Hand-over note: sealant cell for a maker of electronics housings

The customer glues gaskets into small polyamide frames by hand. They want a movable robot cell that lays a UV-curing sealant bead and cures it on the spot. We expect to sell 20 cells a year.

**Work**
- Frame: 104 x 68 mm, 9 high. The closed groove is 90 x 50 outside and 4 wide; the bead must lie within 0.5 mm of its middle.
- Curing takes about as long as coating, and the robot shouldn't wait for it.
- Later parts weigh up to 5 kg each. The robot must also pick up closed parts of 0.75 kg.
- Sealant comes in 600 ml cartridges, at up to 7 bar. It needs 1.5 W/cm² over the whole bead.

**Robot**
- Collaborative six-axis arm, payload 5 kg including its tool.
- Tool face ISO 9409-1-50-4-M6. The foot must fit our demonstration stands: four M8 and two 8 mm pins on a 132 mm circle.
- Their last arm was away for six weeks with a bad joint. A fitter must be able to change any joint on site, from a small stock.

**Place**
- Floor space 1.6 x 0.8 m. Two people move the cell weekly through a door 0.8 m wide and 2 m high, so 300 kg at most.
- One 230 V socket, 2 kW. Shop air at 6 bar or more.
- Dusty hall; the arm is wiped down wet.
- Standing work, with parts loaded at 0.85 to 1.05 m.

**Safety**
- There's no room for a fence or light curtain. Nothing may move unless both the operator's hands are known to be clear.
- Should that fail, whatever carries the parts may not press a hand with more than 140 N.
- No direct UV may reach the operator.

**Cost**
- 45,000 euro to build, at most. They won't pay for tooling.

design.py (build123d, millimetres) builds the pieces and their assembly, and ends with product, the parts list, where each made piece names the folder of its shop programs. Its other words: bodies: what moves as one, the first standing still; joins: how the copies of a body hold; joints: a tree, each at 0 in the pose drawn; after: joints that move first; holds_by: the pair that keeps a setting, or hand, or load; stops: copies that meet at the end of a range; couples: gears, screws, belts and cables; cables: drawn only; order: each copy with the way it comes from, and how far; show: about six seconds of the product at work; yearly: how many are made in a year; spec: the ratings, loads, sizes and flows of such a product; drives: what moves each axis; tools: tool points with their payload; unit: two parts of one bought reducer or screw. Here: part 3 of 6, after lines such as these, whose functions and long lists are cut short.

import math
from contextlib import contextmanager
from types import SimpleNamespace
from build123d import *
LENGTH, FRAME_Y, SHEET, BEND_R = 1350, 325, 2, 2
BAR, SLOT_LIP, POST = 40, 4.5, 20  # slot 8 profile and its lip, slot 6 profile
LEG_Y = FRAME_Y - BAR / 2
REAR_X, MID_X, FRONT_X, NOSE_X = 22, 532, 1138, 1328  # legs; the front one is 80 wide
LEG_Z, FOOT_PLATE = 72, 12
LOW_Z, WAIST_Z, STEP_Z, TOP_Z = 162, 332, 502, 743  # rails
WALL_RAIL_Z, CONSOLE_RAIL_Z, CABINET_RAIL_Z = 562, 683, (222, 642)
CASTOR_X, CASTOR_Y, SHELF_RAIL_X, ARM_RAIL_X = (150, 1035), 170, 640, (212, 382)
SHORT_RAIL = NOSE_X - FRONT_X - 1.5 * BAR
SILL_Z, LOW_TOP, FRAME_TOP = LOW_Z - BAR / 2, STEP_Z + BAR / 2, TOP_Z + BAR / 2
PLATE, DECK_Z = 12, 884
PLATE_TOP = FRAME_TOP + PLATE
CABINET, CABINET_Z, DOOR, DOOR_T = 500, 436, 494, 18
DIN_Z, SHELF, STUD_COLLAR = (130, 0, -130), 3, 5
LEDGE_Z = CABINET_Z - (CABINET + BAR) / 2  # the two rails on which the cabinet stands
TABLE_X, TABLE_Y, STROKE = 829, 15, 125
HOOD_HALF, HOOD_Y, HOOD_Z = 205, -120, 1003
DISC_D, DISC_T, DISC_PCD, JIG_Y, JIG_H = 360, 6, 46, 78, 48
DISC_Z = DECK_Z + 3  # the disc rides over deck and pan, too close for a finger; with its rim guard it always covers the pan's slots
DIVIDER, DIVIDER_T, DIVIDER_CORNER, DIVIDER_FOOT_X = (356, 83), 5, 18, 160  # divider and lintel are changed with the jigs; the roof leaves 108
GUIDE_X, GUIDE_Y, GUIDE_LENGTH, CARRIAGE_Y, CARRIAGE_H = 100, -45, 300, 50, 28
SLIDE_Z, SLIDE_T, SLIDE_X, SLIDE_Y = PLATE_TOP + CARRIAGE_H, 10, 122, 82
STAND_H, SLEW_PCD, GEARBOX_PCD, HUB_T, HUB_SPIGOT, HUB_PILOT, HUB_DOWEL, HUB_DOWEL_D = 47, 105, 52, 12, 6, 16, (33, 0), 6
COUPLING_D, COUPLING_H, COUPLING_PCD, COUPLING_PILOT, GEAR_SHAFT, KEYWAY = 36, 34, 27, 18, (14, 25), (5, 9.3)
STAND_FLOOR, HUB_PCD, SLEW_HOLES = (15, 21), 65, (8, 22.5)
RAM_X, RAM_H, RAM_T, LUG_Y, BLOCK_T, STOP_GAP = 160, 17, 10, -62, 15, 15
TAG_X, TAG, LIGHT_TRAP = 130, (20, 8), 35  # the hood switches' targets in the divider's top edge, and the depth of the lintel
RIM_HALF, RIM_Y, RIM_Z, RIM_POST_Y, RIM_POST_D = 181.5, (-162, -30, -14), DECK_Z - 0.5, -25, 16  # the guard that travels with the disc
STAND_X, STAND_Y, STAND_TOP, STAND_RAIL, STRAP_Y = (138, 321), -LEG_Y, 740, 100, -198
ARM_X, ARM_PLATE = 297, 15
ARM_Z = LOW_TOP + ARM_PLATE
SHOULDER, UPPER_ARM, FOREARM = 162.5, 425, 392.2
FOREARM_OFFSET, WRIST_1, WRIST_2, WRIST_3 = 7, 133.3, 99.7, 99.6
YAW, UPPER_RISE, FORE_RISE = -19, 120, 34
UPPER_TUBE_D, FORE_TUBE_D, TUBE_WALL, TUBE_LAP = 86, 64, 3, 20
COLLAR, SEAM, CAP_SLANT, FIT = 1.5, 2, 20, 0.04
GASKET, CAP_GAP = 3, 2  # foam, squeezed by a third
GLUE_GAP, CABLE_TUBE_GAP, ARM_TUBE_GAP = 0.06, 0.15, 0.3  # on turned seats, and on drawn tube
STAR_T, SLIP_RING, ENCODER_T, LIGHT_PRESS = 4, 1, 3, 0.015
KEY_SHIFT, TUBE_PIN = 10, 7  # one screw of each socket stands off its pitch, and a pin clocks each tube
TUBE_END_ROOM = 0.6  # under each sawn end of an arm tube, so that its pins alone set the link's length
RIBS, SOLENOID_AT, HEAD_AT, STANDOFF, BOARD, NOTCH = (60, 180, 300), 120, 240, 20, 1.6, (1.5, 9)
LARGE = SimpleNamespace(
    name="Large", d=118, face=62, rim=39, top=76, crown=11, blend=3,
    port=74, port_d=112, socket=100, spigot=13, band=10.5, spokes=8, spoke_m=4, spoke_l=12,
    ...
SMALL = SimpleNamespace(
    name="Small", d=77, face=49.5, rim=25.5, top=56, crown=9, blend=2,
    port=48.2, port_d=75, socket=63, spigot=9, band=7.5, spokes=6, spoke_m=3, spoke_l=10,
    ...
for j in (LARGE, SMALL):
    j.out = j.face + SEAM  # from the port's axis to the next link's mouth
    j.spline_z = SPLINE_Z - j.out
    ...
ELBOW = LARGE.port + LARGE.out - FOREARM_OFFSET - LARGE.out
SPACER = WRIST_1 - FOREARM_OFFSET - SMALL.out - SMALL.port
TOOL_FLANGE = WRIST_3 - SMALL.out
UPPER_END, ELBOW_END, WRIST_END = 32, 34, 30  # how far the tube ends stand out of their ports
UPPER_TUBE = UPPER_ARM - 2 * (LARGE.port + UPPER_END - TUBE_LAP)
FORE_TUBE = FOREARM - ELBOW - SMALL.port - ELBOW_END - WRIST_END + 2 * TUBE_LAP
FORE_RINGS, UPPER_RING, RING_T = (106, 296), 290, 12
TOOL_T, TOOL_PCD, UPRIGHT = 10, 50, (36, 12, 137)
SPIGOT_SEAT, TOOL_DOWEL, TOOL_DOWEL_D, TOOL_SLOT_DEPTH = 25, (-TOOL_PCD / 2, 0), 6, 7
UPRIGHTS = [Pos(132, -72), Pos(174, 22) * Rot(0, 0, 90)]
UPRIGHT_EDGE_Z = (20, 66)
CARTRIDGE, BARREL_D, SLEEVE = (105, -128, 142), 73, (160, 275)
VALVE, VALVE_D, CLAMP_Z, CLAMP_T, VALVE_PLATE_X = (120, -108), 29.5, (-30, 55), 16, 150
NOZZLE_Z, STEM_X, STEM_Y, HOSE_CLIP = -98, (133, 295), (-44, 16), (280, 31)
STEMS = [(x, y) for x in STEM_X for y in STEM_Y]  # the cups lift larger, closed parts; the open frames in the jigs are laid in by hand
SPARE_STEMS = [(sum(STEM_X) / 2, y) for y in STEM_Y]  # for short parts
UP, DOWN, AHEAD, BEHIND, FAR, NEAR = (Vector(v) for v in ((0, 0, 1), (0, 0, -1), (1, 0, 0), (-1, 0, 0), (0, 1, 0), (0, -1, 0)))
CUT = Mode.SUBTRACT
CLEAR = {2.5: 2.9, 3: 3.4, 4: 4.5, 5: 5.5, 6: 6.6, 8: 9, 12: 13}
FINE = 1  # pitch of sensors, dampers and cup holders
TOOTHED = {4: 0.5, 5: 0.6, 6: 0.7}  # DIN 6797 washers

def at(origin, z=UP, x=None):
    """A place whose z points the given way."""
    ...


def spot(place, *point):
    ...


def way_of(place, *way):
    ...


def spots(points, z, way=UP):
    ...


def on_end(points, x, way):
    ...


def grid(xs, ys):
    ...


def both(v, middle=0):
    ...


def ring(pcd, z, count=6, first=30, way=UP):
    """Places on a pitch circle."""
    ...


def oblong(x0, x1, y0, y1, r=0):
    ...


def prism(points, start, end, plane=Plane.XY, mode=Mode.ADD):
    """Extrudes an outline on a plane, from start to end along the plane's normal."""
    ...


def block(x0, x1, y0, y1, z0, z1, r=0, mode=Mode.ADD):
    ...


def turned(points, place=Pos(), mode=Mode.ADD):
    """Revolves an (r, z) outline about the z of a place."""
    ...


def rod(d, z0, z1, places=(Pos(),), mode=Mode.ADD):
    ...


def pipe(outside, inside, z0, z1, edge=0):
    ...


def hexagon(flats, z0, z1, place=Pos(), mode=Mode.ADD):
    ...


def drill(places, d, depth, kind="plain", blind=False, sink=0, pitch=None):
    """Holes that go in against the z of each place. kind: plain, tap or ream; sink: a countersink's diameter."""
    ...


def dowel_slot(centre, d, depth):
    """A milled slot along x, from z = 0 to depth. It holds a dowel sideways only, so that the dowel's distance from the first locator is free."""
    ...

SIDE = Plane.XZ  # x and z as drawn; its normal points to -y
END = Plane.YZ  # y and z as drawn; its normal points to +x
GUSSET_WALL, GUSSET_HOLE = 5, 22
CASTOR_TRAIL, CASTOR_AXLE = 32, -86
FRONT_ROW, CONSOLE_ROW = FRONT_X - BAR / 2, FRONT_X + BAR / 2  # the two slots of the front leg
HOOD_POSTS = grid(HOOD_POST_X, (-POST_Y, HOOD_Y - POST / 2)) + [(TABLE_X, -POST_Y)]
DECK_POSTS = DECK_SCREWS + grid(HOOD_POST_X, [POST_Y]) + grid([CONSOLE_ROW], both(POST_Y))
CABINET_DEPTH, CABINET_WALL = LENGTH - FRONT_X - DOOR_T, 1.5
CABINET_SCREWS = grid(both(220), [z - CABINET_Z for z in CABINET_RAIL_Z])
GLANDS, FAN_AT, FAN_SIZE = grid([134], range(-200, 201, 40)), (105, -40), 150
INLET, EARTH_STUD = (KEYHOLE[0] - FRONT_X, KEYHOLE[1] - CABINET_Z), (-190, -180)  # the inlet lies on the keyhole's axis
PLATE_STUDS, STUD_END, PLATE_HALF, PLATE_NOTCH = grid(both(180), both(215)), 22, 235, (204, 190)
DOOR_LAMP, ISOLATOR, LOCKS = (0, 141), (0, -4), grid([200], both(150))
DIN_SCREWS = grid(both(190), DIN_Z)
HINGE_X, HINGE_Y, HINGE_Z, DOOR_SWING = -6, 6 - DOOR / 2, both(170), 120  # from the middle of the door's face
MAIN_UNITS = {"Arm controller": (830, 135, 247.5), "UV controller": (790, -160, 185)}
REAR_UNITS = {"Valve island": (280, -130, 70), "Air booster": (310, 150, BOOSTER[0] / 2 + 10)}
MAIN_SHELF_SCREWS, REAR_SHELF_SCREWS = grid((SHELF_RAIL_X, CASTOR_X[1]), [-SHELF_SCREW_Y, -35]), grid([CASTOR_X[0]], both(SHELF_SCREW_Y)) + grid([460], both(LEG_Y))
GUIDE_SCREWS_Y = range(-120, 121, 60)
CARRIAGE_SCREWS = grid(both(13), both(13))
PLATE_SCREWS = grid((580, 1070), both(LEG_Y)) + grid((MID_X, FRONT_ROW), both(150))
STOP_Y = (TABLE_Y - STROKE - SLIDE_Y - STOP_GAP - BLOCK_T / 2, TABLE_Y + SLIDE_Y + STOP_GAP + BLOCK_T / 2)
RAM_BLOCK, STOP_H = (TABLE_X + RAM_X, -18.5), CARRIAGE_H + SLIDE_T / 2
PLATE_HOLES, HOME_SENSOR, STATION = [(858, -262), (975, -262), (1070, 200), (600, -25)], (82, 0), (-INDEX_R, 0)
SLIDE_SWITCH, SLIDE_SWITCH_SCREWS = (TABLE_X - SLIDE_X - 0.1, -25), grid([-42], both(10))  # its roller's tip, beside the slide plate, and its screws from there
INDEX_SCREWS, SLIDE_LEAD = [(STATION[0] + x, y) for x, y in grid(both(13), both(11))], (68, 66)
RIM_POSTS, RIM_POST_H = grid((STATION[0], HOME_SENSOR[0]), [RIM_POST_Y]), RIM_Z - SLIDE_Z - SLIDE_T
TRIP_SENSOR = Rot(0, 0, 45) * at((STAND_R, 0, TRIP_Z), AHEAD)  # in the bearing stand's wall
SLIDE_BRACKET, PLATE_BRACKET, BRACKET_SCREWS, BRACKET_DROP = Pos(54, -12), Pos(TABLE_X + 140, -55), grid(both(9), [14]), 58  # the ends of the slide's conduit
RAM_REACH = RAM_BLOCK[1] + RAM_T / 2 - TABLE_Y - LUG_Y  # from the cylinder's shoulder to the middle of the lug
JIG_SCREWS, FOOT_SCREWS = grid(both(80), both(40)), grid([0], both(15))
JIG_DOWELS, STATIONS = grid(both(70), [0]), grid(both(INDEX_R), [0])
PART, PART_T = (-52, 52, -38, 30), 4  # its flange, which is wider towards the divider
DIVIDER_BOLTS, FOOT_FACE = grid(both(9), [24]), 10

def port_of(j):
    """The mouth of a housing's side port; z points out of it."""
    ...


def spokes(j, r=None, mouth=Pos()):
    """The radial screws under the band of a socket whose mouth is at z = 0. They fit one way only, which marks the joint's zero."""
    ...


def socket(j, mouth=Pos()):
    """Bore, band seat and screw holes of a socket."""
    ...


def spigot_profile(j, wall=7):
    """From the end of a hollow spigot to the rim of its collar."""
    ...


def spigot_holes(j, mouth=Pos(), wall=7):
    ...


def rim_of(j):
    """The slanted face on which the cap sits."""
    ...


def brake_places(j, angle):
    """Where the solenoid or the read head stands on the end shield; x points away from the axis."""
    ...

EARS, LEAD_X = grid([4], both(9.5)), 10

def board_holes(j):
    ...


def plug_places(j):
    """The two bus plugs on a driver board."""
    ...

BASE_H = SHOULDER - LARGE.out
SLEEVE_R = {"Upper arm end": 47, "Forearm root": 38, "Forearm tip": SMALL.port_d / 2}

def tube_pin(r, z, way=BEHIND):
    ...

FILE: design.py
def tube_end(j, tube, high, neck, pin=BEHIND):
    """A spigot that flares down to the tube, which is glued into it. pin: the side of the dowel that clocks the two."""
    r, seat, floor = j.port_d / 2, (tube + ARM_TUBE_GAP) / 2, high - TUBE_LAP - TUBE_END_ROOM
    inner = min(tube / 2 - TUBE_WALL, j.socket / 2 - 7)
    mouth = [(inner, floor)] + [(inner, 2), (j.socket / 2 - 7, -2)] * (inner < j.socket / 2 - 7)
    with BuildPart() as p:
        turned([*spigot_profile(j), (r - 1, COLLAR), (r, COLLAR), (r, 6), *neck, (seat, high, -0.5), (seat, floor), *mouth])
        spigot_holes(j)
        drill([tube_pin(neck[-1][0] + 0.5, high - TUBE_PIN, pin)], 4, 8, "ream")
    return p.part


def make_upper_arm_end():
    return tube_end(LARGE, UPPER_TUBE_D, UPPER_END, [(SLEEVE_R["Upper arm end"], 17, 12), (SLEEVE_R["Upper arm end"], UPPER_END, -1)])


def make_forearm_root():
    return tube_end(LARGE, FORE_TUBE_D, ELBOW_END, [(39, 17, 12), (SLEEVE_R["Forearm root"], ELBOW_END, -1)])


def make_forearm_tip():
    return tube_end(SMALL, FORE_TUBE_D, WRIST_END, [(SLEEVE_R["Forearm tip"], WRIST_END, -2)], AHEAD)


def link_tube(d, long):
    """Its two pin holes lie in one line, which makes the axes at its ends parallel."""
    with BuildPart() as p:
        pipe(d, d - 2 * TUBE_WALL, 0, long)
        drill([tube_pin(d / 2, z) for z in (TUBE_LAP - TUBE_PIN, long - TUBE_LAP + TUBE_PIN)], 4, TUBE_WALL + 1, "ream")
    return p.part


def make_upper_arm_tube():
    return link_tube(UPPER_TUBE_D, UPPER_TUBE)


def make_forearm_tube():
    return link_tube(FORE_TUBE_D, FORE_TUBE)


ELBOW_MOUTHS = (Pos(0, 0, ELBOW), Pos(ELBOW, 0, 0) * Rot(0, 90, 0))


def elbow_body(d, reach):
    """Two legs, along z and x, mitred inside and joined by a ball outside."""
    with BuildPart() as p:
        for leg, side in ((Pos(), 1), (Rot(0, 90, 0), -1)):
            with BuildPart():
                rod(d, 0, reach, [leg])
                split(bisect_by=Plane((0, 0, 0), z_dir=(-side, 0, side)))
        with BuildSketch():
            Circle(d / 2)
            split(bisect_by=Plane.YZ, keep=Keep.BOTTOM)
        revolve(axis=Axis((0, 0, 0), NEAR), revolution_arc=90)
    return p.part


def make_elbow():
    outside, inside = elbow_body(LARGE.port_d, ELBOW), elbow_body(LARGE.socket - 3, ELBOW)
    with BuildPart() as p:
        add(outside)
        add(inside, mode=CUT)
        for mouth in ELBOW_MOUTHS:
            socket(LARGE, mouth)
    return p.part


def make_wrist_spacer():
    """z = 0 at its socket's mouth."""
    j = SMALL
    with BuildPart() as p:
        turned([*[(r, z - SPACER, *c) for r, z, *c in spigot_profile(j)], (j.port_d / 2 - 1, COLLAR - SPACER), (j.port_d / 2, COLLAR - SPACER), (j.port_d / 2, 0), (j.socket / 2 - 7, 0)])
        socket(j)
        spigot_holes(j, Pos(0, 0, -SPACER))
    return p.part


SOCKET_AT, SPOT_FACE, FLANGE_LIP = -105, (20, 2.5), 6.5
FLANGE_T, LEDGE, SENSOR_D, SENSOR_PILOT, SENSOR_GAP, SENSOR_HUB_PCD, SEAL_CORD = 14, (21, 33), 64, 12, 0.5, 20, 2.5
TOOL_SOCKET = Rot(0, 0, SOCKET_AT) * at((SMALL.port_d / 2 - SPOT_FACE[1], 0, 27), AHEAD, NEAR)


def make_tool_flange():
    """z = 0 on its face, which follows ISO 9409-1-50-4-M6. It hangs on the force sensor's hub alone."""
    pilot = SENSOR_PILOT / 2
    with BuildPart() as p:
        turned([(0, 6), (15.75, 6), (15.75, 0, -0.5), (31.5, 0, -0.5), (31.5, FLANGE_T - SEAL_CORD), (30, FLANGE_T - SEAL_CORD), (30, FLANGE_T, -0.5), (pilot, FLANGE_T, -0.3), (pilot, FLANGE_T - 2), (0, FLANGE_T - 2)])
        drill(ring(TOOL_PCD, 0, 4, 45, DOWN), 6, 8, "tap", blind=True)
        drill(ring(TOOL_PCD, 0, 1, 180, DOWN), 6, 6, "ream", blind=True)
        drill(ring(SENSOR_HUB_PCD, FLANGE_T, 6, 45), 4, FLANGE_T - 6, "tap")
    return p.part


def make_sensor_housing():
    """In the tool flange's frame. The force sensor's rim is screwed under its ledge."""
    r, (low, high) = SMALL.port_d / 2, LEDGE
    with BuildPart() as p:
        turned([(SENSOR_D / 2, FLANGE_LIP, -0.8), (r, FLANGE_LIP, -1.5), (r, TOOL_FLANGE), (29, TOOL_FLANGE), (29, high), (20, high, -0.5), (20, low, -0.5), (SENSOR_D / 2, low)])
        socket(SMALL, Pos(0, 0, TOOL_FLANGE))
        drill(ring(TOOL_PCD, high, 6, 45), CLEAR[4], high - low)
        rod(SPOT_FACE[0], 0, SPOT_FACE[1] + 1, [TOOL_SOCKET], CUT)
        drill([TOOL_SOCKET], 8, 17, "tap", pitch=FINE)
    return p.part


def make_force_sensor():
    """Rim and hub, joined by three gauged spokes through which all the tool's load goes."""
    low, top, pilot = FLANGE_T + SENSOR_GAP, LEDGE[0], (SENSOR_PILOT - FIT) / 2
    with BuildPart() as p:
        pipe(SENSOR_D - FIT, 42, low, top, 0.4)
        turned([(0, FLANGE_T - 1.5), (pilot, FLANGE_T - 1.5, -0.3), (pilot, FLANGE_T), (14, FLANGE_T), (14, top - SENSOR_GAP), (0, top - SENSOR_GAP)])
        with Locations((0, 0, (low + top - SENSOR_GAP) / 2)):
            with PolarLocations(17.5, 3, SOCKET_AT):
                Box(9, 5, top - SENSOR_GAP - low)
        rod(4, low, top, ring(TOOL_PCD, 0, 6, 45), CUT)
        rod(CLEAR[4], FLANGE_T, top, ring(SENSOR_HUB_PCD, 0, 6, 45), CUT)
    return p.part


def make_flange_seal():
    """An O-ring, stretched on the flange's step and squeezed by a fifth."""
    with BuildPart() as p:
        Torus(30 + SEAL_CORD / 2, SEAL_CORD / 2)
    return p.part


def make_tool_socket():
    with BuildPart() as p:
        turned([(0, -9), (4, -9), (4, 0), (6, 0), (6, 16, 2), (0, 16)])
        rod(10, 0, 26, [at((0, 0, 10), AHEAD)])
    return p.part

def hose_ring(tube, d):
    """Half a ring that clamps the hoses' guide on an arm tube."""
    ear = (tube + d) / 4
    with BuildPart() as p:
        pipe(d, tube, 0, RING_T, 1)
        block(-d, d, -d, 0.3, 0, RING_T, mode=CUT)
        rod(4, 0, d, [at((ear, 0, RING_T / 2), FAR)], CUT)
        rod(7.5, 6, d, [at((ear, 0, RING_T / 2), FAR)], CUT)
        rod(2.8, 0, 12, [at((-ear, 0, RING_T / 2), FAR)], CUT)
        rod(8.6, 0, RING_T, [Pos(0, d / 2 - HOSE_INSET)], CUT)
    return p.part


FORE_RING_D, UPPER_RING_D, HOSE_INSET = 96, 116, 6.5


def make_forearm_hose_ring():
    return hose_ring(FORE_TUBE_D, FORE_RING_D)


def make_upper_arm_hose_ring():
    return hose_ring(UPPER_TUBE_D, UPPER_RING_D)


# ================================================================ tool

UPRIGHT_ENDS = [tuple(spot(u, x, 0, 0))[:2] for u in UPRIGHTS for x in both(10)]
SLEEVE_SCREWS = grid(both(35, sum(SLEEVE) / 2), [-70])
CLAMP_SCREWS = grid(both(13, VALVE[1]), CLAMP_Z)
EJECTOR_SCREWS, VACUUM_SWITCH = grid(both(8), [28]), (215, 33)
EJECTOR_COVER, VALVE_COVER, VALVE_PLUG = [at((-14, -11, z), BEHIND) for z in both(5, 24)], at((86, 42, 74), NEAR), Pos(63, 37.5, 40)  # screws of the two units' covers, and the valves' plug


def make_flange_plate():
    with BuildPart() as p:
        prism([(-37, -37, 30), (50, -37, 20), (100, -78, 10), (VALVE_PLATE_X, -78, 2), (VALVE_PLATE_X, -45, 10), (180, -10, 10), (180, 40, 2), (-37, 40, 30)], -TOOL_T, 0)
        prism([(55, -22, 10), (104, -58, 10), (134, -58, 8), (134, -38, 10), (158, -8, 10), (158, 18, 10), (55, 18, 12)], -TOOL_T, 0, mode=CUT)
        drill(ring(TOOL_PCD, 0, 4, 45), CLEAR[6], TOOL_T)
        dowel_slot(TOOL_DOWEL, TOOL_DOWEL_D, -TOOL_SLOT_DEPTH)  # the spigot centres the plate, and the flange's dowel only clocks it; the slot's floor keeps the dowel in
        drill([Pos()], SPIGOT_SEAT, TOOL_T, "ream")
        drill(spots(UPRIGHT_ENDS, 0), CLEAR[5], TOOL_T)
    return p.part


def make_centring_spigot():
    """Pressed into the flange plate; it enters the 31.5 H7 recess of the ISO 9409-1 flange."""
    r, seat = (31.5 - FIT / 2) / 2, (SPIGOT_SEAT + 0.03) / 2
    with BuildPart() as p:
        turned([(9, 1 - TOOL_T, -0.3), (seat, 1 - TOOL_T, -0.5), (seat, 0), (r, 0), (r, 5, -0.8), (9, 5, -0.3)])
    return p.part


def make_upright():
    wide, thick, high = UPRIGHT
    with BuildPart() as p:
        block(*both(wide / 2), *both(thick / 2), 0, high)
        drill(spots(grid(both(10), [0]), 0, DOWN) + spots(grid(both(10), [0]), high), 5, 11, "tap", blind=True)
        drill([at((wide / 2, 0, z), AHEAD) for z in UPRIGHT_EDGE_Z], 5, 11, "tap", blind=True)
        drill([at((x, -thick / 2, z), NEAR) for x, z in EJECTOR_SCREWS], 4, thick, "tap")
    return p.part


def make_cup_plate():
    with BuildPart() as p:
        prism([(100, -80, 6), (265, -80, 6), (265, -58, 8), (309, -58, 8), (309, 30, 8), (265, 45, 8), (100, 45, 8)], 0, TOOL_T)
        for window in ([(108, -33), (144, -33), (144, -61), (203, -61), (203, 34), (186, 34), (186, -2), (162, -2), (162, 34), (144, 34), (144, 5), (108, 5)],
                       [(225, -61), (257, -61), (257, -49), (284, -49), (284, 22), (262, 34), (225, 34)]):
            prism([(x, y, 5) for x, y in window], 0, TOOL_T, mode=CUT)
        drill(spots(UPRIGHT_ENDS, TOOL_T), CLEAR[5], TOOL_T)
        drill(spots([*SLEEVE_SCREWS, VACUUM_SWITCH], TOOL_T), 5, TOOL_T, "tap")
        drill(spots(STEMS + SPARE_STEMS, TOOL_T), 10, TOOL_T, "tap", pitch=FINE)
        drill([Pos(*HOSE_CLIP, TOOL_T)], 4, TOOL_T, "tap")
    return p.part


def make_valve_plate():
    with BuildPart() as p:
        prism(oblong(-132, -64, -40, 86, 3), 0, TOOL_T, END)
        drill([at((TOOL_T, UPRIGHTS[0].position.Y, z), AHEAD) for z in UPRIGHT_EDGE_Z], CLEAR[5], TOOL_T)
        drill([at((TOOL_T, y, z), AHEAD) for y, z in CLAMP_SCREWS], CLEAR[4], TOOL_T)
    return p.part


def make_valve_clamp():
    back = VALVE_PLATE_X - VALVE[0]
    with BuildPart() as p:
        prism([(back, -21, 1), (back, 21, 1), (-12, 21, 8), (-22, 9, 3), (-34, 9, 2), (-34, -9, 2), (-22, -9, 3), (-12, -21, 8)], -CLAMP_T / 2, CLAMP_T / 2)
        rod(VALVE_D, -CLAMP_T, CLAMP_T, mode=CUT)
        block(-35, 0, -0.75, 0.75, -CLAMP_T, CLAMP_T, mode=CUT)
        for y in (-22, 16):
            block(-16, -10, y, y + 6, -3.5, 3.5, mode=CUT)  # side pockets
        rod(CLEAR[4], -10, 10, [at((-28, 0, 0), FAR)], CUT)
        rod(3.2, back - 14, back, [at((0, y, 0), AHEAD) for y in both(13)], CUT)
    return p.part


VALVE_INLET_Z = -12


def make_valve_body():
    """The wetted half: 1/8 NPT in, 1/4 NPT out."""
    with BuildPart() as p:
        turned([(2, -32), (6.5, -32), (6.5, -42), (VALVE_D / 2, -42, -1), (VALVE_D / 2, 4), (0, 4), (0, -8), (2, -8)])
        rod(9.7, 6, 15, [at((0, 0, VALVE_INLET_Z), BEHIND)], CUT)
        rod(4, 0, 6, [at((0, 0, VALVE_INLET_Z), BEHIND)], CUT)
        rod(10, 12.5, 15, [at((0, 0, VALVE_INLET_Z), AHEAD)], CUT)  # the plugged second port
        hexagon(5, 9.5, 13, at((0, 0, VALVE_INLET_Z), AHEAD), CUT)
    return p.part


def make_valve_cylinder():
    with BuildPart() as p:
        turned([(0, 4), (VALVE_D / 2, 4), (VALVE_D / 2, 66), (11, 66), (11, 78, -1), (5, 78), (5, 92, -1), (0, 92)])
        rod(5, 11, 15, [at((0, 0, 36), Vector(1, -1, 0))], CUT)  # vent
    return p.part


def make_hose_fitting(hose=6):
    with BuildPart() as p:
        rod(9.7, -7, 0)
        hexagon(13, 0, 7)
        rod(hose + 4, 7, 15)
        rod(hose - 2, -7, 15, mode=CUT)
    return p.part


def make_fork_fitting():
    """Along x, from its one port to its two."""
    with BuildPart() as p:
        prism([(0, -4.5, 1), (10, -4.5), (16, -9), (28, -9, 1), (28, 9, 1), (16, 9), (10, 4.5), (0, 4.5, 1)], -4.5, 4.5)
    return p.part


def make_tee_fitting():
    with BuildPart() as p:
        rod(10, -15, 15)
        rod(9, 0, 13, [at((0, 0, 0), NEAR)])
    return p.part


def make_nozzle():
    with BuildPart() as p:
        rod(13, -42, -34)
        hexagon(19, -49, -42)
        rod(11, -54, -49)
        hexagon(12, -59, -54)
        rod(3, NOZZLE_Z, -59)
        rod(2, NOZZLE_Z, -34, mode=CUT)
    return p.part


SLEEVE_LUGS, SLEEVE_EAR = [at((0, 0, z), FAR, AHEAD) for z in both(43)], 10


def sleeve_half(hole):
    """Along x from the cartridge's axis, on its +y side."""
    long = SLEEVE[1] - SLEEVE[0]
    rod(BARREL_D + 12, -long / 2, long / 2, [at((0, 0, 0), AHEAD)])
    block(-long / 2, long / 2, 0, SLEEVE_EAR, -49, 49)
    block(-long, long, -50, 0.4, -50, 50, mode=CUT)
    rod(BARREL_D, -long, long, [at((0, 0, 0), AHEAD)], CUT)
    rod(hole, 0, SLEEVE_EAR, SLEEVE_LUGS, CUT)


def make_outer_sleeve():
    with BuildPart() as p:
        sleeve_half(CLEAR[4])
        rod(8, SLEEVE_EAR, 30, SLEEVE_LUGS, CUT)
    return p.part


def make_inner_sleeve():
    z, middle = UPRIGHT[2] + TOOL_T - CARTRIDGE[2], sum(SLEEVE) / 2
    with BuildPart() as p:
        block(-47, 47, 30, 66, z, z + 10, 4)
        sleeve_half(3.2)
        rod(3.2, SLEEVE_EAR, 30, SLEEVE_LUGS, CUT)
        rod(CLEAR[5], z, z + 10, [Pos(x - middle, y - CARTRIDGE[1]) for x, y in SLEEVE_SCREWS], CUT)
    return p.part


BARREL, CAP_THREAD, NOSE = 232, 14, 10
MOUTH_D, MOUTH_THREAD = 77, 72  # under the cap


def make_retainer():
    """For 600 ml cartridges; z runs from the outlet to the cap. The mouth is widened, so that the cartridge passes its thread."""
    r, mouth, seat = BARREL_D / 2, MOUTH_D / 2, BARREL - CAP_THREAD - 2
    with BuildPart() as p:
        turned([(8.1, 2), (12, 2), (12, 6), (r, 12, 27), (r, seat - 5), (mouth, seat - 3), (mouth, BARREL), (MOUTH_THREAD / 2, BARREL), (MOUTH_THREAD / 2, seat), (r - 2, seat - 1.5), (r - 2, 14, 25), (8.1, 8)])
    return p.part


def make_cartridge():
    r = BARREL_D / 2 - 2.1
    with BuildPart() as p:
        turned([(4.85, -NOSE), (8, -NOSE), (8, 8.2), (r, 14.2, 25), (r, BARREL - CAP_THREAD), (r - 2, BARREL - CAP_THREAD), (r - 2, 16, 23), (2, 10), (2, 8 - NOSE), (4.85, 8 - NOSE)])
    return p.part


def make_outlet_nut():
    """Draws the cartridge's nose into the retainer."""
    with BuildPart() as p:
        pipe(21, 16, -NOSE, 2, 0.5)
        with PolarLocations(10.5, 8):
            with Locations((0, 0, 1 - NOSE / 2)):
                Box(2, 2.5, NOSE)
    return p.part


def make_cartridge_piston():
    r = BARREL_D / 2 - 4.1
    with BuildPart() as p:
        turned([(0, 0), (r, 5, 18), (r, 32), (r - 1.5, 32), (r - 1.5, 6.5, 16.5), (0, 1.5)])
    return p.part


def make_retainer_cap():
    skirt, plug, top = MOUTH_D / 2 + 0.2, MOUTH_THREAD / 2, BARREL + 18
    with BuildPart() as p:
        turned([(skirt, BARREL - 26), (42.5, BARREL - 26, -1), (42.5, top - 5, 6), (12, top), (4.85, top), (4.85, BARREL - CAP_THREAD), (plug, BARREL - CAP_THREAD), (plug, BARREL + 1), (skirt, BARREL + 1)])
        for angle in range(0, 360, 30):  # the ribs run out over the crown
            prism([(40, BARREL - 23), (44.5, BARREL - 23, -1), (44.5, top - 4, 8), (30, top - 4), (30, top - 6), (40, top - 12)], -3.5, 3.5, Plane(Rot(0, 0, angle) * SIDE.location))
    return p.part


STEM_ENDS = (-66, 75)


def make_stem():
    """A sprung holder for a suction cup, with an M5 port at each end; z = 0 on the cup plate."""
    low, high = STEM_ENDS
    with BuildPart() as p:
        turned([(2.5, low), (5, low), (5, 40), (3, 40), (3, 62), (3.8, 62), (3.8, 66), (4.2, 66), (4.2, high), (2.5, high), (2.5, high - 6), (1.5, high - 6), (1.5, low + 6), (2.5, low + 6)])
    return p.part


def make_stem_fitting(spout, long):
    """An M5 stud and a hexagon, with a spout for the cup or a collet for the hose."""
    with BuildPart() as p:
        rod(5, -4, 0)
        hexagon(10, 0, 5)
        rod(spout, 5, 5 + long)
        rod(2.5, -4, 5 + long, mode=CUT)
    return p.part


def make_hose_clip():
    """On the cup plate; it holds the cartridge's air hose."""
    with BuildPart() as p:
        block(-6, 6, -5, 12, 0, 2, 1)
        rod(9, -6, 6, [at((0, 15, 4.5), AHEAD)])
        rod(4.4, -6, 6, [at((0, 15, 4.5), AHEAD)], CUT)
        rod(CLEAR[4], 0, 2, mode=CUT)
    return p.part


def make_suction_cup():
    with BuildPart() as p:
        turned([(2.5, 80), (5, 80), (5, 88), (8, 91), (5, 94), (8, 98), (7, 98), (3.8, 94), (6, 91), (2.5, 88)])
    return p.part


def make_ejector():
    """On the face of an upright; z points away from it."""
    with BuildPart() as p:
        prism([(-16, -26), (16, -26), (16, 6), (-16, 6)], 0, 14)
        block(-14, 14, -26, -6, 14, 34, 2)
        rod(CLEAR[4], 0, 14, spots(grid(both(8), [0]), 0), CUT)
        rod(3, -8, 0, EJECTOR_COVER, CUT)
    return p.part


def make_tool_valve():
    """In the tool's frame, on the far edge of the front upright."""
    x, y = UPRIGHTS[1].position.X, UPRIGHTS[1].position.Y + UPRIGHT[0] / 2
    with BuildPart() as p:
        prism([(x + 7, 12), (x + 7, 76), (110, 76), (110, 56), (x - 8, 56), (x - 8, 12)], -y - 3, -y, SIDE)
        block(58, 114, y + 2, y + 24, 36, 80, 3)  # low enough to pass under the wrist
        rod(CLEAR[5], 0, 3, [at((x, y, z), FAR) for z in UPRIGHT_EDGE_Z], CUT)
        rod(3, -8, 0, [VALVE_COVER], CUT)
    return p.part


def make_tool_valve_plug():
    """Angled; it lies along the valves' face, with its lead downward."""
    with BuildPart() as p:
        turned([(0, 0), (3, 0), (4, 3), (4, 24, 2), (0, 24)])
        rod(7, 0, 4.5, [at((0, 0, 19), FAR)])
    return p.part


def make_vacuum_switch():
    with BuildPart() as p:
        rod(5, -8, 14)
        block(-9, 9, -9, 9, 14, 34, 2)
        hexagon(8, 0, 4)
    return p.part


# ================================================================ putting it together

PLACES, BODIES, JOINS, STEPS, GROUPS, BARS = {}, {"frame": []}, [], [[]], [], []


def copies_at(piece, places, body="frame"):
    """Adds copies of a piece to a body, and gives their names."""
    old = PLACES.setdefault(piece, [])
    places = places if isinstance(places, list) else [places]
    names = [f"{piece}-{len(old) + k + 1}" for k in range(len(places))]
    old += places
    BODIES.setdefault(body, []).extend(names)
    return names


def xyz(v):
    return [round(c, 4) for c in Vector(v)]


def step(names, way, travel):
    STEPS[-1].append({"put": names, "from": xyz(way), "travel": travel})
    return names


def put(piece, places, way=None, travel=60, body="frame", join=None):
    """Fits copies, which come from that way, or each along its own z. join: (copy, how)."""
    names, ways = copies_at(piece, places, body), {}
    for name, place in zip(names, PLACES[piece][-len(names):]):
        ways.setdefault(tuple(xyz(way or way_of(place))), []).append(name)
        if join:
            JOINS.append([name, *join])
    for one_way, some in ways.items():
        step(some, one_way, travel)
    return names[0]


@contextmanager
def group(name, way, travel, first=None):
    """What is fitted inside is built aside, and then put in as one. first: a short move by which it leaves its place."""
    STEPS.append([])
    yield
    steps = STEPS.pop()
    name = f"{name} {len(GROUPS) + 1}"
    GROUPS.append(name)
    STEPS[-1].append({"group": name, "steps": steps})
    step(["@" + name], way, travel)
    if first:
        STEPS[-1][-1] = {"put": ["@" + name], "path": [xyz(first), xyz(way * travel)]}


def screws(kind, d, length, places, body="frame"):
    return put(f"{kind} screw {'' if kind == 'Tapping' else 'M'}{d}x{length}", places, travel=length + 15, body=body)


def inside(frame, places):
    return [frame * p for p in places]


def bar(piece, place, length, half=(BAR / 2, BAR / 2)):
    """A profile; the slot nuts that later screws need are slid in from its end."""
    put(piece, place)
    BARS.append((place, length, half, step([], way_of(place), length + 30)))


def slot_nut(d, face):
    for place, length, half, nuts in BARS:
        x, y, z = spot(place.inverse() * face, 0, 0, -1)
        if 0 < z < length and abs(x) < half[0] and abs(y) < half[1]:
            return nuts.extend(copies_at(f"Slot nut M{d}", at(face.position, way_of(face), way_of(place))))
    raise ValueError(f"no profile at {face.position}")


def slot_screws(d, length, faces, thick=SHEET, kind="Button"):
    """Screws through something that thick, into slot nuts behind these places on the profiles."""
    for face in faces:
        slot_nut(d, face)
    screws(kind, d, length, [face * Pos(0, 0, thick) for face in faces])


def earthing_screw(d, length, place):
    """On a toothed washer, which bites through the paint."""
    put(f"Toothed washer M{d}", place, travel=15)
    screws("Button", d, length, [place * Pos(0, 0, TOOTHED[d])])


def panel_screws(d, length, faces, thick=SHEET):
    """The last one earths the panel to the frame."""
    slot_screws(d, length, faces[:-1], thick)
    slot_nut(d, faces[-1])
    earthing_screw(d, length, faces[-1] * Pos(0, 0, thick))


def post_screws(points, z):
    """Into the posts' ends; the last one earths the panel."""
    screws("Button", 5, 12, spots(points[:-1], z))
    earthing_screw(5, 12, at((*points[-1], z)))


def with_nuts(piece, place, d, backs):
    """A sheet, with its nuts pressed in at these places on its back."""
    sheet = put(piece, place)
    put(f"Press nut M{d}", backs, travel=10, join=(sheet, "press"))
    return sheet


def on_side(points, side):
    return [at((x, side * FRAME_Y, z), FAR * side) for x, z in points]


RAIL_LENGTHS = {"Rear rail": MID_X - REAR_X - BAR, "Main rail": FRONT_X - MID_X - 1.5 * BAR, "Cross rail": 2 * LEG_Y - BAR, "Stand rail": STAND_RAIL, "Short rail": SHORT_RAIL}


def rail(piece, start, along, way=UP, travel=700, ends=(0, 1)):
    """A rail with a screw in each end, whose head slides down the slot of the profile that it meets."""
    place, length = at(start, along, FAR if along == AHEAD else AHEAD), RAIL_LENGTHS[piece]
    with group(piece.lower(), way, travel):
        bar(piece, place, length)
        if ends:
            screws("Button", 8, 20, [place * (at((0, 0, -SLOT_LIP), DOWN), Pos(0, 0, length + SLOT_LIP))[e] for e in ends])


def cross_rail(x, z, way=UP):
    rail("Cross rail", (x, BAR / 2 - LEG_Y, z), FAR, way)


def side_rails(piece, x, z, ends=(0, 1)):
    for y in both(LEG_Y):
        rail(piece, (x, y, z), AHEAD, ends=ends)


def gusset(place, under=0):
    put("Gusset", place, way_of(place, 1, 0, 1).normalized(), 15)
    slot_screws(8, 16 + under, [place * Pos(GUSSET_HOLE, 0, -under)], GUSSET_WALL + under)
    slot_screws(8, 16, [place * at((0, 0, GUSSET_HOLE), AHEAD)], GUSSET_WALL)


def build_frame():
    for y in both(LEG_Y):
        for piece, x, top, wide in (("Rear leg", REAR_X, LOW_TOP, 1), ("Middle leg", MID_X, FRAME_TOP, 1), ("Front leg", FRONT_X, FRAME_TOP, 2)):
            foot = Pos(x - (wide - 1) * BAR / 2, y)
            with group("leg", UP, 800):
                bar(piece, Pos(x, y, LEG_Z), top - LEG_Z, (wide * BAR / 2, BAR / 2))
                put("Foot plate", foot * Pos(0, 0, LEG_Z - FOOT_PLATE), DOWN)
                with group("foot", DOWN, 60):
                    put("Levelling foot", foot)
                    put("Thin nut M12", foot * Pos(0, 0, LEG_Z - FOOT_PLATE - 6))
        with group("post", UP, 800):
            bar("Console post", Pos(NOSE_X, y, SILL_Z), FRAME_TOP - SILL_Z)
    for z in (LOW_Z, CONSOLE_RAIL_Z):
        side_rails("Short rail", FRONT_X + BAR, z)
    with group("rear ladder", UP, 700):
        side_rails("Rear rail", REAR_X + BAR / 2, LOW_Z)
        cross_rail(CASTOR_X[0], LOW_Z, BEHIND)
    with group("main ladder", UP, 700):
        side_rails("Main rail", MID_X + BAR / 2, LOW_Z, ends=())
        cross_rail(SHELF_RAIL_X, LOW_Z, BEHIND)
        cross_rail(CASTOR_X[1], LOW_Z, AHEAD)
    for y in both(LEG_Y):
        gusset(at((MID_X + BAR / 2, y, LOW_Z + BAR / 2), UP, AHEAD))
        gusset(at((FRONT_X - BAR, y, LOW_Z + BAR / 2), UP, BEHIND))
    for x, z in ((REAR_X, LOW_Z), (CONSOLE_ROW, LEDGE_Z), (NOSE_X, LEDGE_Z)):
        cross_rail(x, z)
    for (x, y), swivel in zip(grid(CASTOR_X, both(CASTOR_Y)), (-80, -85, -85, -20)):
        place = Pos(x, y, SILL_Z) * Rot(0, 0, swivel)
        slot_nut(8, at(place.position, DOWN))
        step(copies_at("Castor fork", place) + copies_at("Castor wheel", place * at((CASTOR_TRAIL, 0, CASTOR_AXLE), FAR)), DOWN, 160)
    for piece, holes, units in (("Rear shelf", REAR_SHELF_SCREWS, REAR_UNITS), ("Main shelf", MAIN_SHELF_SCREWS, MAIN_UNITS)):
        z = LOW_Z + BAR / 2
        with group("shelf", UP, 700):
            with_nuts(piece, Pos(0, 0, z), 5, [ear for x, y, half in units.values() for ear in spots(grid(both(half, x), [y]), z, DOWN)])
        panel_screws(6, 12, spots(holes, z), SHELF)
        for unit, (x, y, half) in units.items():
            put(unit, Pos(x, y, z + SHELF), UP, 700)
            screws("Socket", 5, 10, spots(grid(both(half, x), [y]), z + SHELF + 3))
    side_rails("Rear rail", REAR_X + BAR / 2, WAIST_Z)
    with group("arm ladder", UP, 400):
        side_rails("Rear rail", REAR_X + BAR / 2, STEP_Z)
        for x, way in zip(ARM_RAIL_X, (BEHIND, AHEAD)):
            cross_rail(x, STEP_Z, way)
    for x, z in ((REAR_X, STEP_Z), (MID_X, WALL_RAIL_Z), (MID_X, TOP_Z), *grid([FRONT_ROW], (*CABINET_RAIL_Z, TOP_Z))):
        cross_rail(x, z)
    side_rails("Main rail", MID_X + BAR / 2, TOP_Z)
    put("Frame earth lug", FRAME_EARTH)
    slot_nut(6, FRAME_EARTH)
    earthing_screw(6, 12, FRAME_EARTH * Pos(0, 0, 1))


BOX = Pos(FRONT_X, 0, CABINET_Z)
# name: row, y, width, height, depth
DIN_UNITS = {"Residual breaker": (0, -155, 36, 86, 76), "Circuit breakers": (0, -95, 72, 86, 76), "Supply 24 V": (0, 10, 63, 110, 114), "Supply 48 V": (0, 100, 48, 110, 114),
             "Logic controller": (1, -115, 110, 100, 78), "Safety relay": (1, -25, 23, 100, 114), "Hood relay": (1, 1, 23, 100, 114), "Network switch": (1, 30, 30, 100, 75),
             "Two-hand relay": (1, 72, 45, 100, 114), "Table driver": (1, 127, 55, 110, 90),
             "Terminals": (2, -110, 120, 60, 48), "Contactor pair": (2, 60, 90, 78, 92)}


BACKPLATE = BOX * Pos(CABINET_WALL + STUD_COLLAR, 0, 0)
EARTH = BACKPLATE * at((SHEET, *EARTH_STUD), AHEAD, FAR)
FRAME_EARTH = at((FRONT_X - BAR, -240, CABINET_RAIL_Z[1]), BEHIND, FAR)
LOOM_Y, LOOM_Z = -196, (-65, -90)  # on the mounting plate and on the door
DOOR_HINGE, LOCK_NAMES = Pos(LENGTH + HINGE_X, HINGE_Y, CABINET_Z), ("lower lock", "upper lock")
MAINS = BOX * at((INLET[0], -CABINET / 2, INLET[1]), NEAR)


def din_place(row, y=0):
    return BACKPLATE * at((SHEET, y, DIN_Z[row]), AHEAD, FAR)


def door_place(point):
    return at((LENGTH, point[0], CABINET_Z + point[1]), AHEAD, FAR)


def panel_unit(place, thick, front, back="Panel nut", body="frame"):
    """A unit that goes in from the front, and is drawn tight from behind."""
    names = step([name for piece in front for name in copies_at(piece, place, body)], way_of(place), 30)
    put(back, place * Pos(0, 0, -thick - (5 if back == "Panel nut" else 0)), -way_of(place), 20, body)
    return names


def build_cabinet():
    with group("cabinet", UP, 700, first=AHEAD * 3):
        case = put("Cabinet", BOX)
        with group("mounting plate", AHEAD, 260):
            plate = with_nuts("Mounting plate", BACKPLATE, 4, inside(BACKPLATE, on_end([*DIN_SCREWS, EARTH_STUD], 0, BEHIND)))
            for row in range(3):
                with group("rail", AHEAD, 40):
                    din = put("DIN rail", din_place(row))
                    for name, (r, y, *_) in DIN_UNITS.items():
                        if r == row:
                            put(name, din_place(row, y), FAR, 420, join=(din, "clamp"))
                screws("Button", 4, 6, inside(din_place(row), spots(grid(both(190), [0]), 1)))
            put("Loom clamp", BACKPLATE * at((SHEET, LOOM_Y, LOOM_Z[0]), AHEAD, FAR), join=(plate, "glue"))
            put("Earth lug", EARTH)
            earthing_screw(4, 6, EARTH * Pos(0, 0, 1))
        put("Washer M8", inside(BACKPLATE, on_end(PLATE_STUDS, SHEET, AHEAD)), travel=30)
        put("Nut M8", inside(BACKPLATE, on_end(PLATE_STUDS, SHEET + 1.6, AHEAD)), travel=30)
        for side, piece in ((-1, "Filter fan"), (1, "Outlet filter")):
            put(piece, BOX * at((FAN_AT[0], side * CABINET / 2, FAN_AT[1]), FAR * side, BEHIND * side), join=(case, "clamp"))
        panel_unit(MAINS, CABINET_WALL, ["Mains inlet"])
        for place in spots(GLANDS, CABINET / 2):
            panel_unit(BOX * place, CABINET_WALL, ["Cable gland"])
    put("Thick washer M8", inside(BOX, on_end(CABINET_SCREWS, CABINET_WALL, AHEAD)), travel=15)
    slot_screws(8, 16, inside(BOX, on_end(CABINET_SCREWS, 0, AHEAD)), CABINET_WALL + 4)
    with group("door", AHEAD, 120, first=NEAR * 6.5):
        leaf = put("Cabinet door", Pos(LENGTH, 0, CABINET_Z), body="door")
        put("Loom clamp", at((LENGTH - CABINET_WALL, LOOM_Y, CABINET_Z + LOOM_Z[1]), BEHIND, FAR), body="door", join=(leaf, "glue"))
        panel_unit(door_place(DOOR_LAMP), CABINET_WALL, ["Door lamp"], "Lamp block", "door")
        panel_unit(door_place(ISOLATOR), CABINET_WALL, ["Isolator plate", "Isolator knob"], "Isolator switch", "door")
        for place, body in zip(map(door_place, LOCKS), LOCK_NAMES):
            step(copies_at("Door lock", place, "door") + copies_at("Lock spindle", place, body), AHEAD, 30)
            put("Panel nut", place * Pos(0, 0, -CABINET_WALL - 5), BEHIND, 30, "door")
            put("Lock cam", place, BEHIND, 20, body)
    put("Hinge pin", DOOR_HINGE, UP, DOOR, "door")
    cross_rail(NOSE_X, TOP_Z)


SLIDE = Pos(TABLE_X, TABLE_Y, SLIDE_Z)
STAND = SLIDE * Pos(0, 0, SLIDE_T)
MOTOR = STAND * Pos(0, 0, STAND_FLOOR[0])
INDEX_AT = STAND * Pos(*STATION)
DISC = Pos(TABLE_X, TABLE_Y, DISC_Z)
HUB = DISC * Pos(0, 0, -HUB_T)
BRACKETS = (PLATE_BRACKET * Pos(0, 0, FRAME_TOP), SLIDE * SLIDE_BRACKET)
BRACKET_GLAND = at((0, 0, -BRACKET_DROP), NEAR, AHEAD)
RAM = at((RAM_BLOCK[0], RAM_BLOCK[1] + RAM_T / 2, PLATE_TOP + RAM_H), NEAR, AHEAD)
REEDS = [RAM * Pos(0, 0, z) for z in (-30, -30 - STROKE)]


def cable_bracket(place, body):
    with group("cable bracket", DOWN, 20):
        put("Cable bracket", place, body=body)
        panel_unit(place * BRACKET_GLAND, SHEET, ["Cable gland"], body=body)
    screws("Button", 4, 10, inside(place, spots(BRACKET_SCREWS, -SHEET, DOWN)), body)


def build_table():
    with group("main plate", UP, 100):
        put("Main plate", Pos(0, 0, FRAME_TOP))
        for piece, posts, top in (("Deck post", DECK_POSTS, DECK_Z), ("Hood post", HOOD_POSTS, HOOD_Z)):
            for place in spots(posts, PLATE_TOP):
                with group("post", UP, 30):
                    bar(piece, place, top - SHEET - PLATE_TOP, (POST / 2, POST / 2))
        screws("Flat", 5, 25, spots(DECK_POSTS + HOOD_POSTS, FRAME_TOP, DOWN))
        cable_bracket(BRACKETS[0], "frame")
    put("Washer M8", spots(PLATE_SCREWS, PLATE_TOP), travel=15)
    slot_screws(8, 25, spots(PLATE_SCREWS, FRAME_TOP), PLATE + 1.6, "Socket")
    for x in both(GUIDE_X, TABLE_X):
        put("Guide rail", Pos(x, GUIDE_Y, PLATE_TOP), UP, 260)
        screws("Socket", 4, 20, spots(grid([x], [GUIDE_Y + y for y in GUIDE_SCREWS_Y]), PLATE_TOP + 9.7))
        for y in both(CARRIAGE_Y, TABLE_Y):
            put("Carriage", Pos(x, y, PLATE_TOP), FAR, 200, "slide")
    for y, way in zip(STOP_Y, (FAR, NEAR)):
        with group("stop", UP, 260):
            put("Stop block", Pos(TABLE_X, y, PLATE_TOP))
            put("Shock absorber", at((TABLE_X, y + way.Y * BLOCK_T / 2, PLATE_TOP + STOP_H), way), -way)
            put("Fine nut M10", at((TABLE_X, y - way.Y * BLOCK_T / 2, PLATE_TOP + STOP_H), -way))
        screws("Socket", 5, 55, spots(grid(both(13, TABLE_X), [y]), PLATE_TOP + 45))
    with group("slide", UP, 260):
        put("Slide plate", SLIDE, body="slide")
        put("Ram lug", SLIDE * Pos(RAM_X, LUG_Y), DOWN, body="slide")
        screws("Socket", 5, 20, inside(SLIDE, spots(grid(both(12, RAM_X), [LUG_Y]), SLIDE_T)), "slide")
        put("Home sensor", STAND * Pos(*HOME_SENSOR), body="slide")
        put("Fine nut M12", STAND * Pos(*HOME_SENSOR), UP, 80, "slide")
        cable_bracket(BRACKETS[1], "slide")
        put("Panel bush", STAND * Pos(*SLIDE_LEAD), body="slide", join=("Slide plate-1", "press"))
        step(copies_at("Index solenoid", INDEX_AT, "slide") + copies_at("Index bolt", INDEX_AT, "index"), UP, 20)
        screws("Socket", 4, 12, inside(STAND, spots(INDEX_SCREWS, 6)), "slide")
        put("Rim post", inside(STAND, spots(RIM_POSTS, 0)), body="slide")
        screws("Flat", 5, 20, inside(SLIDE, spots(RIM_POSTS, 0, DOWN)), "slide")
    screws("Socket", 4, 16, inside(STAND, spots([(cx + x, cy + y) for cx, cy in grid(both(GUIDE_X), both(CARRIAGE_Y)) for x, y in CARRIAGE_SCREWS], 0)), "slide")
    beside = Pos(*SLIDE_SWITCH, PLATE_TOP)
    put("Switch block", beside)
    put("Slide switch", beside * Pos(0, 0, STOP_H), (UP + BEHIND).normalized())
    screws("Socket", 4, 55, inside(beside, spots(SLIDE_SWITCH_SCREWS, STOP_H + 15)))
    with group("cylinder", UP, 260, first=FAR * 40):
        case = step(copies_at("Air cylinder", RAM) + copies_at("Piston rod", RAM, "slide"), UP, 60)[0]
        for place in REEDS:
            put("Reed switch", place, FAR, 200, join=(case, "clamp"))
        put("Ram block", Pos(*RAM_BLOCK, PLATE_TOP), NEAR)
        put("Nose nut", RAM * Pos(0, 0, RAM_T))
        put("Rod nut", RAM * Pos(0, 0, RAM_REACH - BLOCK_T / 2 - 3.2), body="slide")
    screws("Socket", 5, 45, spots(grid(both(17, RAM_BLOCK[0]), RAM_BLOCK[1:]), PLATE_TOP + 35))
    with group("table drive", UP, 400):
        put("Bearing stand", STAND, body="slide")
        with group("gear motor", DOWN, 70):
            shaft = step(copies_at("Table motor", MOTOR, "slide") + copies_at("Table shaft", MOTOR, "table"), DOWN, 60)[1]
            put("Safety coupling", HUB * Pos(0, 0, -HUB_SPIGOT), UP, 40, "table", (shaft, "clamp"))
        screws("Socket", 5, 12, inside(STAND, ring(GEARBOX_PCD, STAND_FLOOR[1], 4, 45)), "slide")
        put("Trip sensor", STAND * TRIP_SENSOR, body="slide")
        put("Fine nut M8", STAND * TRIP_SENSOR, travel=20, body="slide")
    slew = STAND * Pos(0, 0, STAND_H)
    step(copies_at("Slewing outer ring", slew, "slide") + copies_at("Slewing inner ring", slew, "table"), UP, 200)
    screws("Socket", 5, 65, inside(slew, ring(SLEW_PCD, 9.5, *SLEW_HOLES)), "slide")
    with group("hub", UP, 200):
        hub = put("Table hub", HUB, body="table")
        put("Dowel 6x12", DISC * Pos(*HUB_DOWEL, -7), UP, 20, "table", (hub, "press"))
    screws("Socket", 5, 25, inside(DISC, ring(HUB_PCD, 0, *SLEW_HOLES)), "table")
    screws("Flat", 4, 25, inside(DISC, ring(COUPLING_PCD, 0, 4, 45)), "table")

def build_disc():
    top, guard = DISC * Pos(0, 0, DISC_T), Pos(TABLE_X, TABLE_Y, RIM_Z)
    put("Rim guard", guard, UP, 150, "slide")
    screws("Flat", 3, 10, inside(guard, spots(RIM_POSTS, SHEET)), "slide")
    jigs = [top * Rot(0, 0, turn) * Pos(0, JIG_Y) for turn in (0, 180)]
    with group("disc", UP, 200):
        disc = put("Table disc", DISC, body="table")
        put("Dowel 6x12", [jig * pin for jig in jigs for pin in spots(JIG_DOWELS, -DISC_T)], UP, 20, "table", (disc, "press"))
        put("Index bush", inside(DISC, spots(STATIONS, 0)), UP, 20, "table", (disc, "press"))
    put("Washer M5", inside(top, ring(DISC_PCD, 0)), travel=15, body="table")
    screws("Socket", 5, 16, inside(top, ring(DISC_PCD, 1)), "table")
    with group("divider", UP, 150):
        shield = put("Divider", top, body="table")
        put("Switch target", inside(top, spots(grid(both(TAG_X), [0]), DIVIDER[1])), UP, 20, "table", (shield, "glue"))
        feet = [top * Pos(x, 0) * Rot(0, 0, turn) for x in both(DIVIDER_FOOT_X) for turn in (0, 180)]
        for foot in feet:
            put("Divider foot", foot, way_of(foot, 0, 1, 0), 30, "table")
        for_nuts, for_screws = ([foot * at((x, FOOT_FACE, z), FAR) for foot in feet] for x, z in DIVIDER_BOLTS)
        put("Sleeve nut M4", for_nuts, travel=30, body="table")
        screws("Flat", 4, 12, for_screws, "table")
    screws("Socket", 4, 20, [foot * Pos(*FOOT_SCREWS[1], 14) for foot in feet], "table")
    for jig in jigs:
        nest = put("Jig", jig, UP, 150, "table")
        screws("Socket", 5, 12, inside(jig, spots(JIG_SCREWS, 6)), "table")
        put("Workpiece", jig * Pos(0, 0, JIG_H - PART_T), UP, 100, "table", (nest, "rests"))


# ---- The arm as it stands: REACH is level in its plane, ACROSS is the way of the shoulder's axis.
REACH, ACROSS = way_of(Rot(0, 0, YAW), 1, 0, 0), way_of(Rot(0, 0, YAW), 0, 1, 0)
UPPER_WAY, FORE_WAY = (REACH * math.cos(math.radians(a)) + UP * math.sin(math.radians(a)) for a in (UPPER_RISE, FORE_RISE))
BASE = Pos(ARM_X, 0, ARM_Z)
HOUSINGS = [at(spot(BASE, 0, 0, SHOULDER), UP, ACROSS)]
HOUSINGS.append(at(HOUSINGS[0].position + ACROSS * (LARGE.port + LARGE.out), ACROSS, UPPER_WAY))
HOUSINGS.append(at(HOUSINGS[1].position + UPPER_WAY * UPPER_ARM, ACROSS, -UPPER_WAY))
FORE = at(HOUSINGS[2].position - ACROSS * (LARGE.out + ELBOW), ACROSS, FORE_WAY)
HOUSINGS.append(at(FORE.position + FORE_WAY * FOREARM, -ACROSS, -FORE_WAY))
HOUSINGS.append(at(HOUSINGS[3].position + ACROSS * (WRIST_1 - FOREARM_OFFSET), -REACH, -ACROSS))
HOUSINGS.append(at(HOUSINGS[4].position + REACH * WRIST_2, UP, -REACH))
TOOL = Pos(HOUSINGS[5].position + DOWN * WRIST_3)
SIZES = [LARGE] * 3 + [SMALL] * 3
PORTS = [h * port_of(j) for h, j in zip(HOUSINGS, SIZES)]
OUTPUTS = [BASE * Pos(0, 0, BASE_H), PORTS[0], FORE * ELBOW_MOUTHS[0], PORTS[4] * Pos(0, 0, SPACER), PORTS[5], TOOL * Pos(0, 0, TOOL_FLANGE)]
AXES = ["base", "shoulder", "elbow", "wrist 1", "wrist 2", "wrist 3"]
LINKS = ["frame", "shoulder link", "upper arm", "forearm", "wrist 1 link", "wrist 2 link", "hand"]
CARRIERS = [(LINKS[k + 1], LINKS[k]) if k < 2 else (LINKS[k], LINKS[k + 1]) for k in range(6)]  # the links of housing and output


def build_joint(k):
    """One joint module, on the bench; it stays open until the arm is cabled."""
    j, h, o, (fixed, moved), rotor = SIZES[k], HOUSINGS[k], OUTPUTS[k], CARRIERS[k], AXES[k] + " rotor"
    back, n, up = way_of(h), j.name, lambda z: h * Pos(0, 0, z)
    case = put(f"{n} housing", h, body=fixed)
    put(f"{n} stator", h, back, 110, fixed, (case, "glue"))
    with group("rotor", back, 130):
        shaft = put(f"{n} rotor shaft", h, body=rotor)
        put(f"{n} rotor", h, back, 60, rotor, (shaft, "glue"))
        seats = []
        for z, way in zip(j.bearing_zs, (-back, back)):
            inner, outer = step(copies_at(f"{n} bearing inner", up(z), rotor) + copies_at(f"{n} bearing outer", up(z), fixed), way, 30)
            JOINS.append([inner, shaft, "press"])
            seats.append(outer)
    JOINS.append([seats[0], case, "glue"])
    put(f"{n} wave spring", up(j.bearing_zs[1] + j.bearing[2]), back, 70, fixed)
    shield = put(f"{n} end shield", h, back, 70, fixed)
    put("Lead bush", h * Pos(-j.lead_r, 0, j.shelf), back, 70, fixed, (shield, "press"))
    put(f"Standoff M3x{STANDOFF}", inside(h, ring(2 * j.standoff_r, j.shelf, 3, RIBS[0])), back, 70, fixed)
    geared = o * Pos(0, 0, j.out)
    spline = step([copies_at(f"{n} {piece}", place, body)[0] for piece, place, body in
                   (("circular spline", geared, moved), ("output ring", geared, moved), ("output bearing", h, fixed), ("flexspline", h, fixed))], -back, 50)[0]
    screws("Socket", j.gear_m, j.gear_l, inside(h, ring(j.gear_pcd, j.race_z, *j.holes, DOWN)), fixed)
    put(f"{n} wave generator", h, -back, 50, rotor, (shaft, "press"))  # like the hub, up to its shoulder, with the shaft's other end on the anvil
    with group("encoder hub", back, 60):
        hub = put(f"{n} encoder hub", h, body=rotor, join=(shaft, "press"))
        with group("brake star", -back, 20):
            slip = put(f"{n} tolerance ring", up(j.star_z), body=rotor, join=(hub, "press"))
            put(f"{n} brake star", up(j.star_z), back, 20, rotor, (slip, "press"))
        put(f"{n} motor encoder ring", up(j.encoder_z[0]), back, 20, rotor, (hub, "press"))
        _, outer = step(copies_at(f"{n} tube bearing inner", geared * Pos(0, 0, j.journal_z), moved) + copies_at(f"{n} tube bearing outer", up(j.journal_z), rotor), back, 20)
        JOINS.append([outer, hub, "press"])
    put(f"{n} seal", geared, -back, 30, moved, (spline, "press"))
    flange_name = put(f"{n} output flange", o, -back, 30, moved)
    screws("Socket", j.out_m, j.out_l, inside(o, ring(j.out_pcd, -j.out_floor, *j.out_holes, DOWN)), moved)
    tube = put(f"{n} cable tube", o * Pos(0, 0, -j.out_floor), -back, 130, moved, (flange_name, "glue"))
    put(f"{n} output encoder ring", geared * Pos(0, 0, j.encoder_z[1]), back, 50, moved, (tube, "press"))
    put(f"{n} cable bush", [o * at((0, 0, -j.out_floor), DOWN), geared * Pos(0, 0, j.encoder_z[1] + ENCODER_T)], travel=30, body=moved, join=(tube, "press"))
    brake, head = (h * brake_places(j, angle) for angle in (SOLENOID_AT, HEAD_AT))
    step(copies_at("Brake solenoid", brake, fixed) + copies_at("Brake pin", brake, AXES[k] + " brake"), back, 70)
    put("Read head", head, back, 70, fixed)
    screws("Socket", 2.5, 6, [place * ear for place in (brake, head) for ear in spots(EARS, 1.5)], fixed)
    with group("board", back, 50):
        board = put(f"{n} driver board", up(j.board_z), body=fixed)
        put("Bus plug", inside(up(j.board_z), plug_places(j)), back, 20, fixed, (board, "solder"))
        put("Motor plug", h * Pos(-j.lead_r, 0, j.board_z), -back, 20, fixed, (board, "solder"))
    put(f"Standoff M3x{j.upper}", inside(up(j.board_z + BOARD), board_holes(j)), back, 50, fixed)


def close_joint(k):
    j, h, fixed = SIZES[k], HOUSINGS[k], CARRIERS[k][0]
    with group("cap", way_of(h), 70):
        lid = put(f"{j.name} cap", h, body=fixed)
        put(f"{j.name} gasket", h * rim_of(j).offset(CAP_GAP - GASKET).location, -way_of(h), 30, fixed, (lid, "glue"))
    put("Cap bolt", inside(h * Pos(0, 0, j.board_z + BOARD + j.upper + 4), board_holes(j)), travel=35, body=fixed)


def close_socket(j, mouth, body, band="band"):
    """The ring of screws that holds a spigot, and the rubber band over them."""
    screws("Flat", j.spoke_m, j.spoke_l, spokes(j, mouth=mouth), body)
    STEPS[-1].append({"put": copies_at(f"{j.name} {band}", mouth, body), "in_place": "opened"})


def arm_tube(name, body, ends, tube, ring_piece, rings, d):
    """A tube glued into its two ends and pinned before the glue sets, with the hose rings clamped on. ends: (piece, mouth, height)."""
    (first, mouth, high), (second, far_mouth, _) = ends
    along = way_of(mouth)
    with group(name, along, 40):
        root = put(first, mouth, body=body)
        pipe_name = put(tube, mouth * Pos(0, 0, high - TUBE_LAP), along, 40, body, (root, "glue"))
        tip = put(second, far_mouth, along, 40, body, (pipe_name, "glue"))
        for end, (piece, place, height) in zip((root, tip), ends):
            put("Dowel 4x10", at(spot(place, 0, 0, height - TUBE_PIN) + ACROSS * (SLEEVE_R[piece] - 10), ACROSS), travel=20, body=body, join=(end, "press"))
        for s in rings:
            halves = [mouth * Pos(0, 0, s) * Rot(0, 0, turn) for turn in (0, 180)]
            for half in halves:
                put(ring_piece, half, way_of(half, 0, 1, 0), 60, body, (pipe_name, "clamp"))
            screws("Tapping", 3.5, 13, [half * at((d, 6, RING_T / 2), FAR) for half in halves], body)
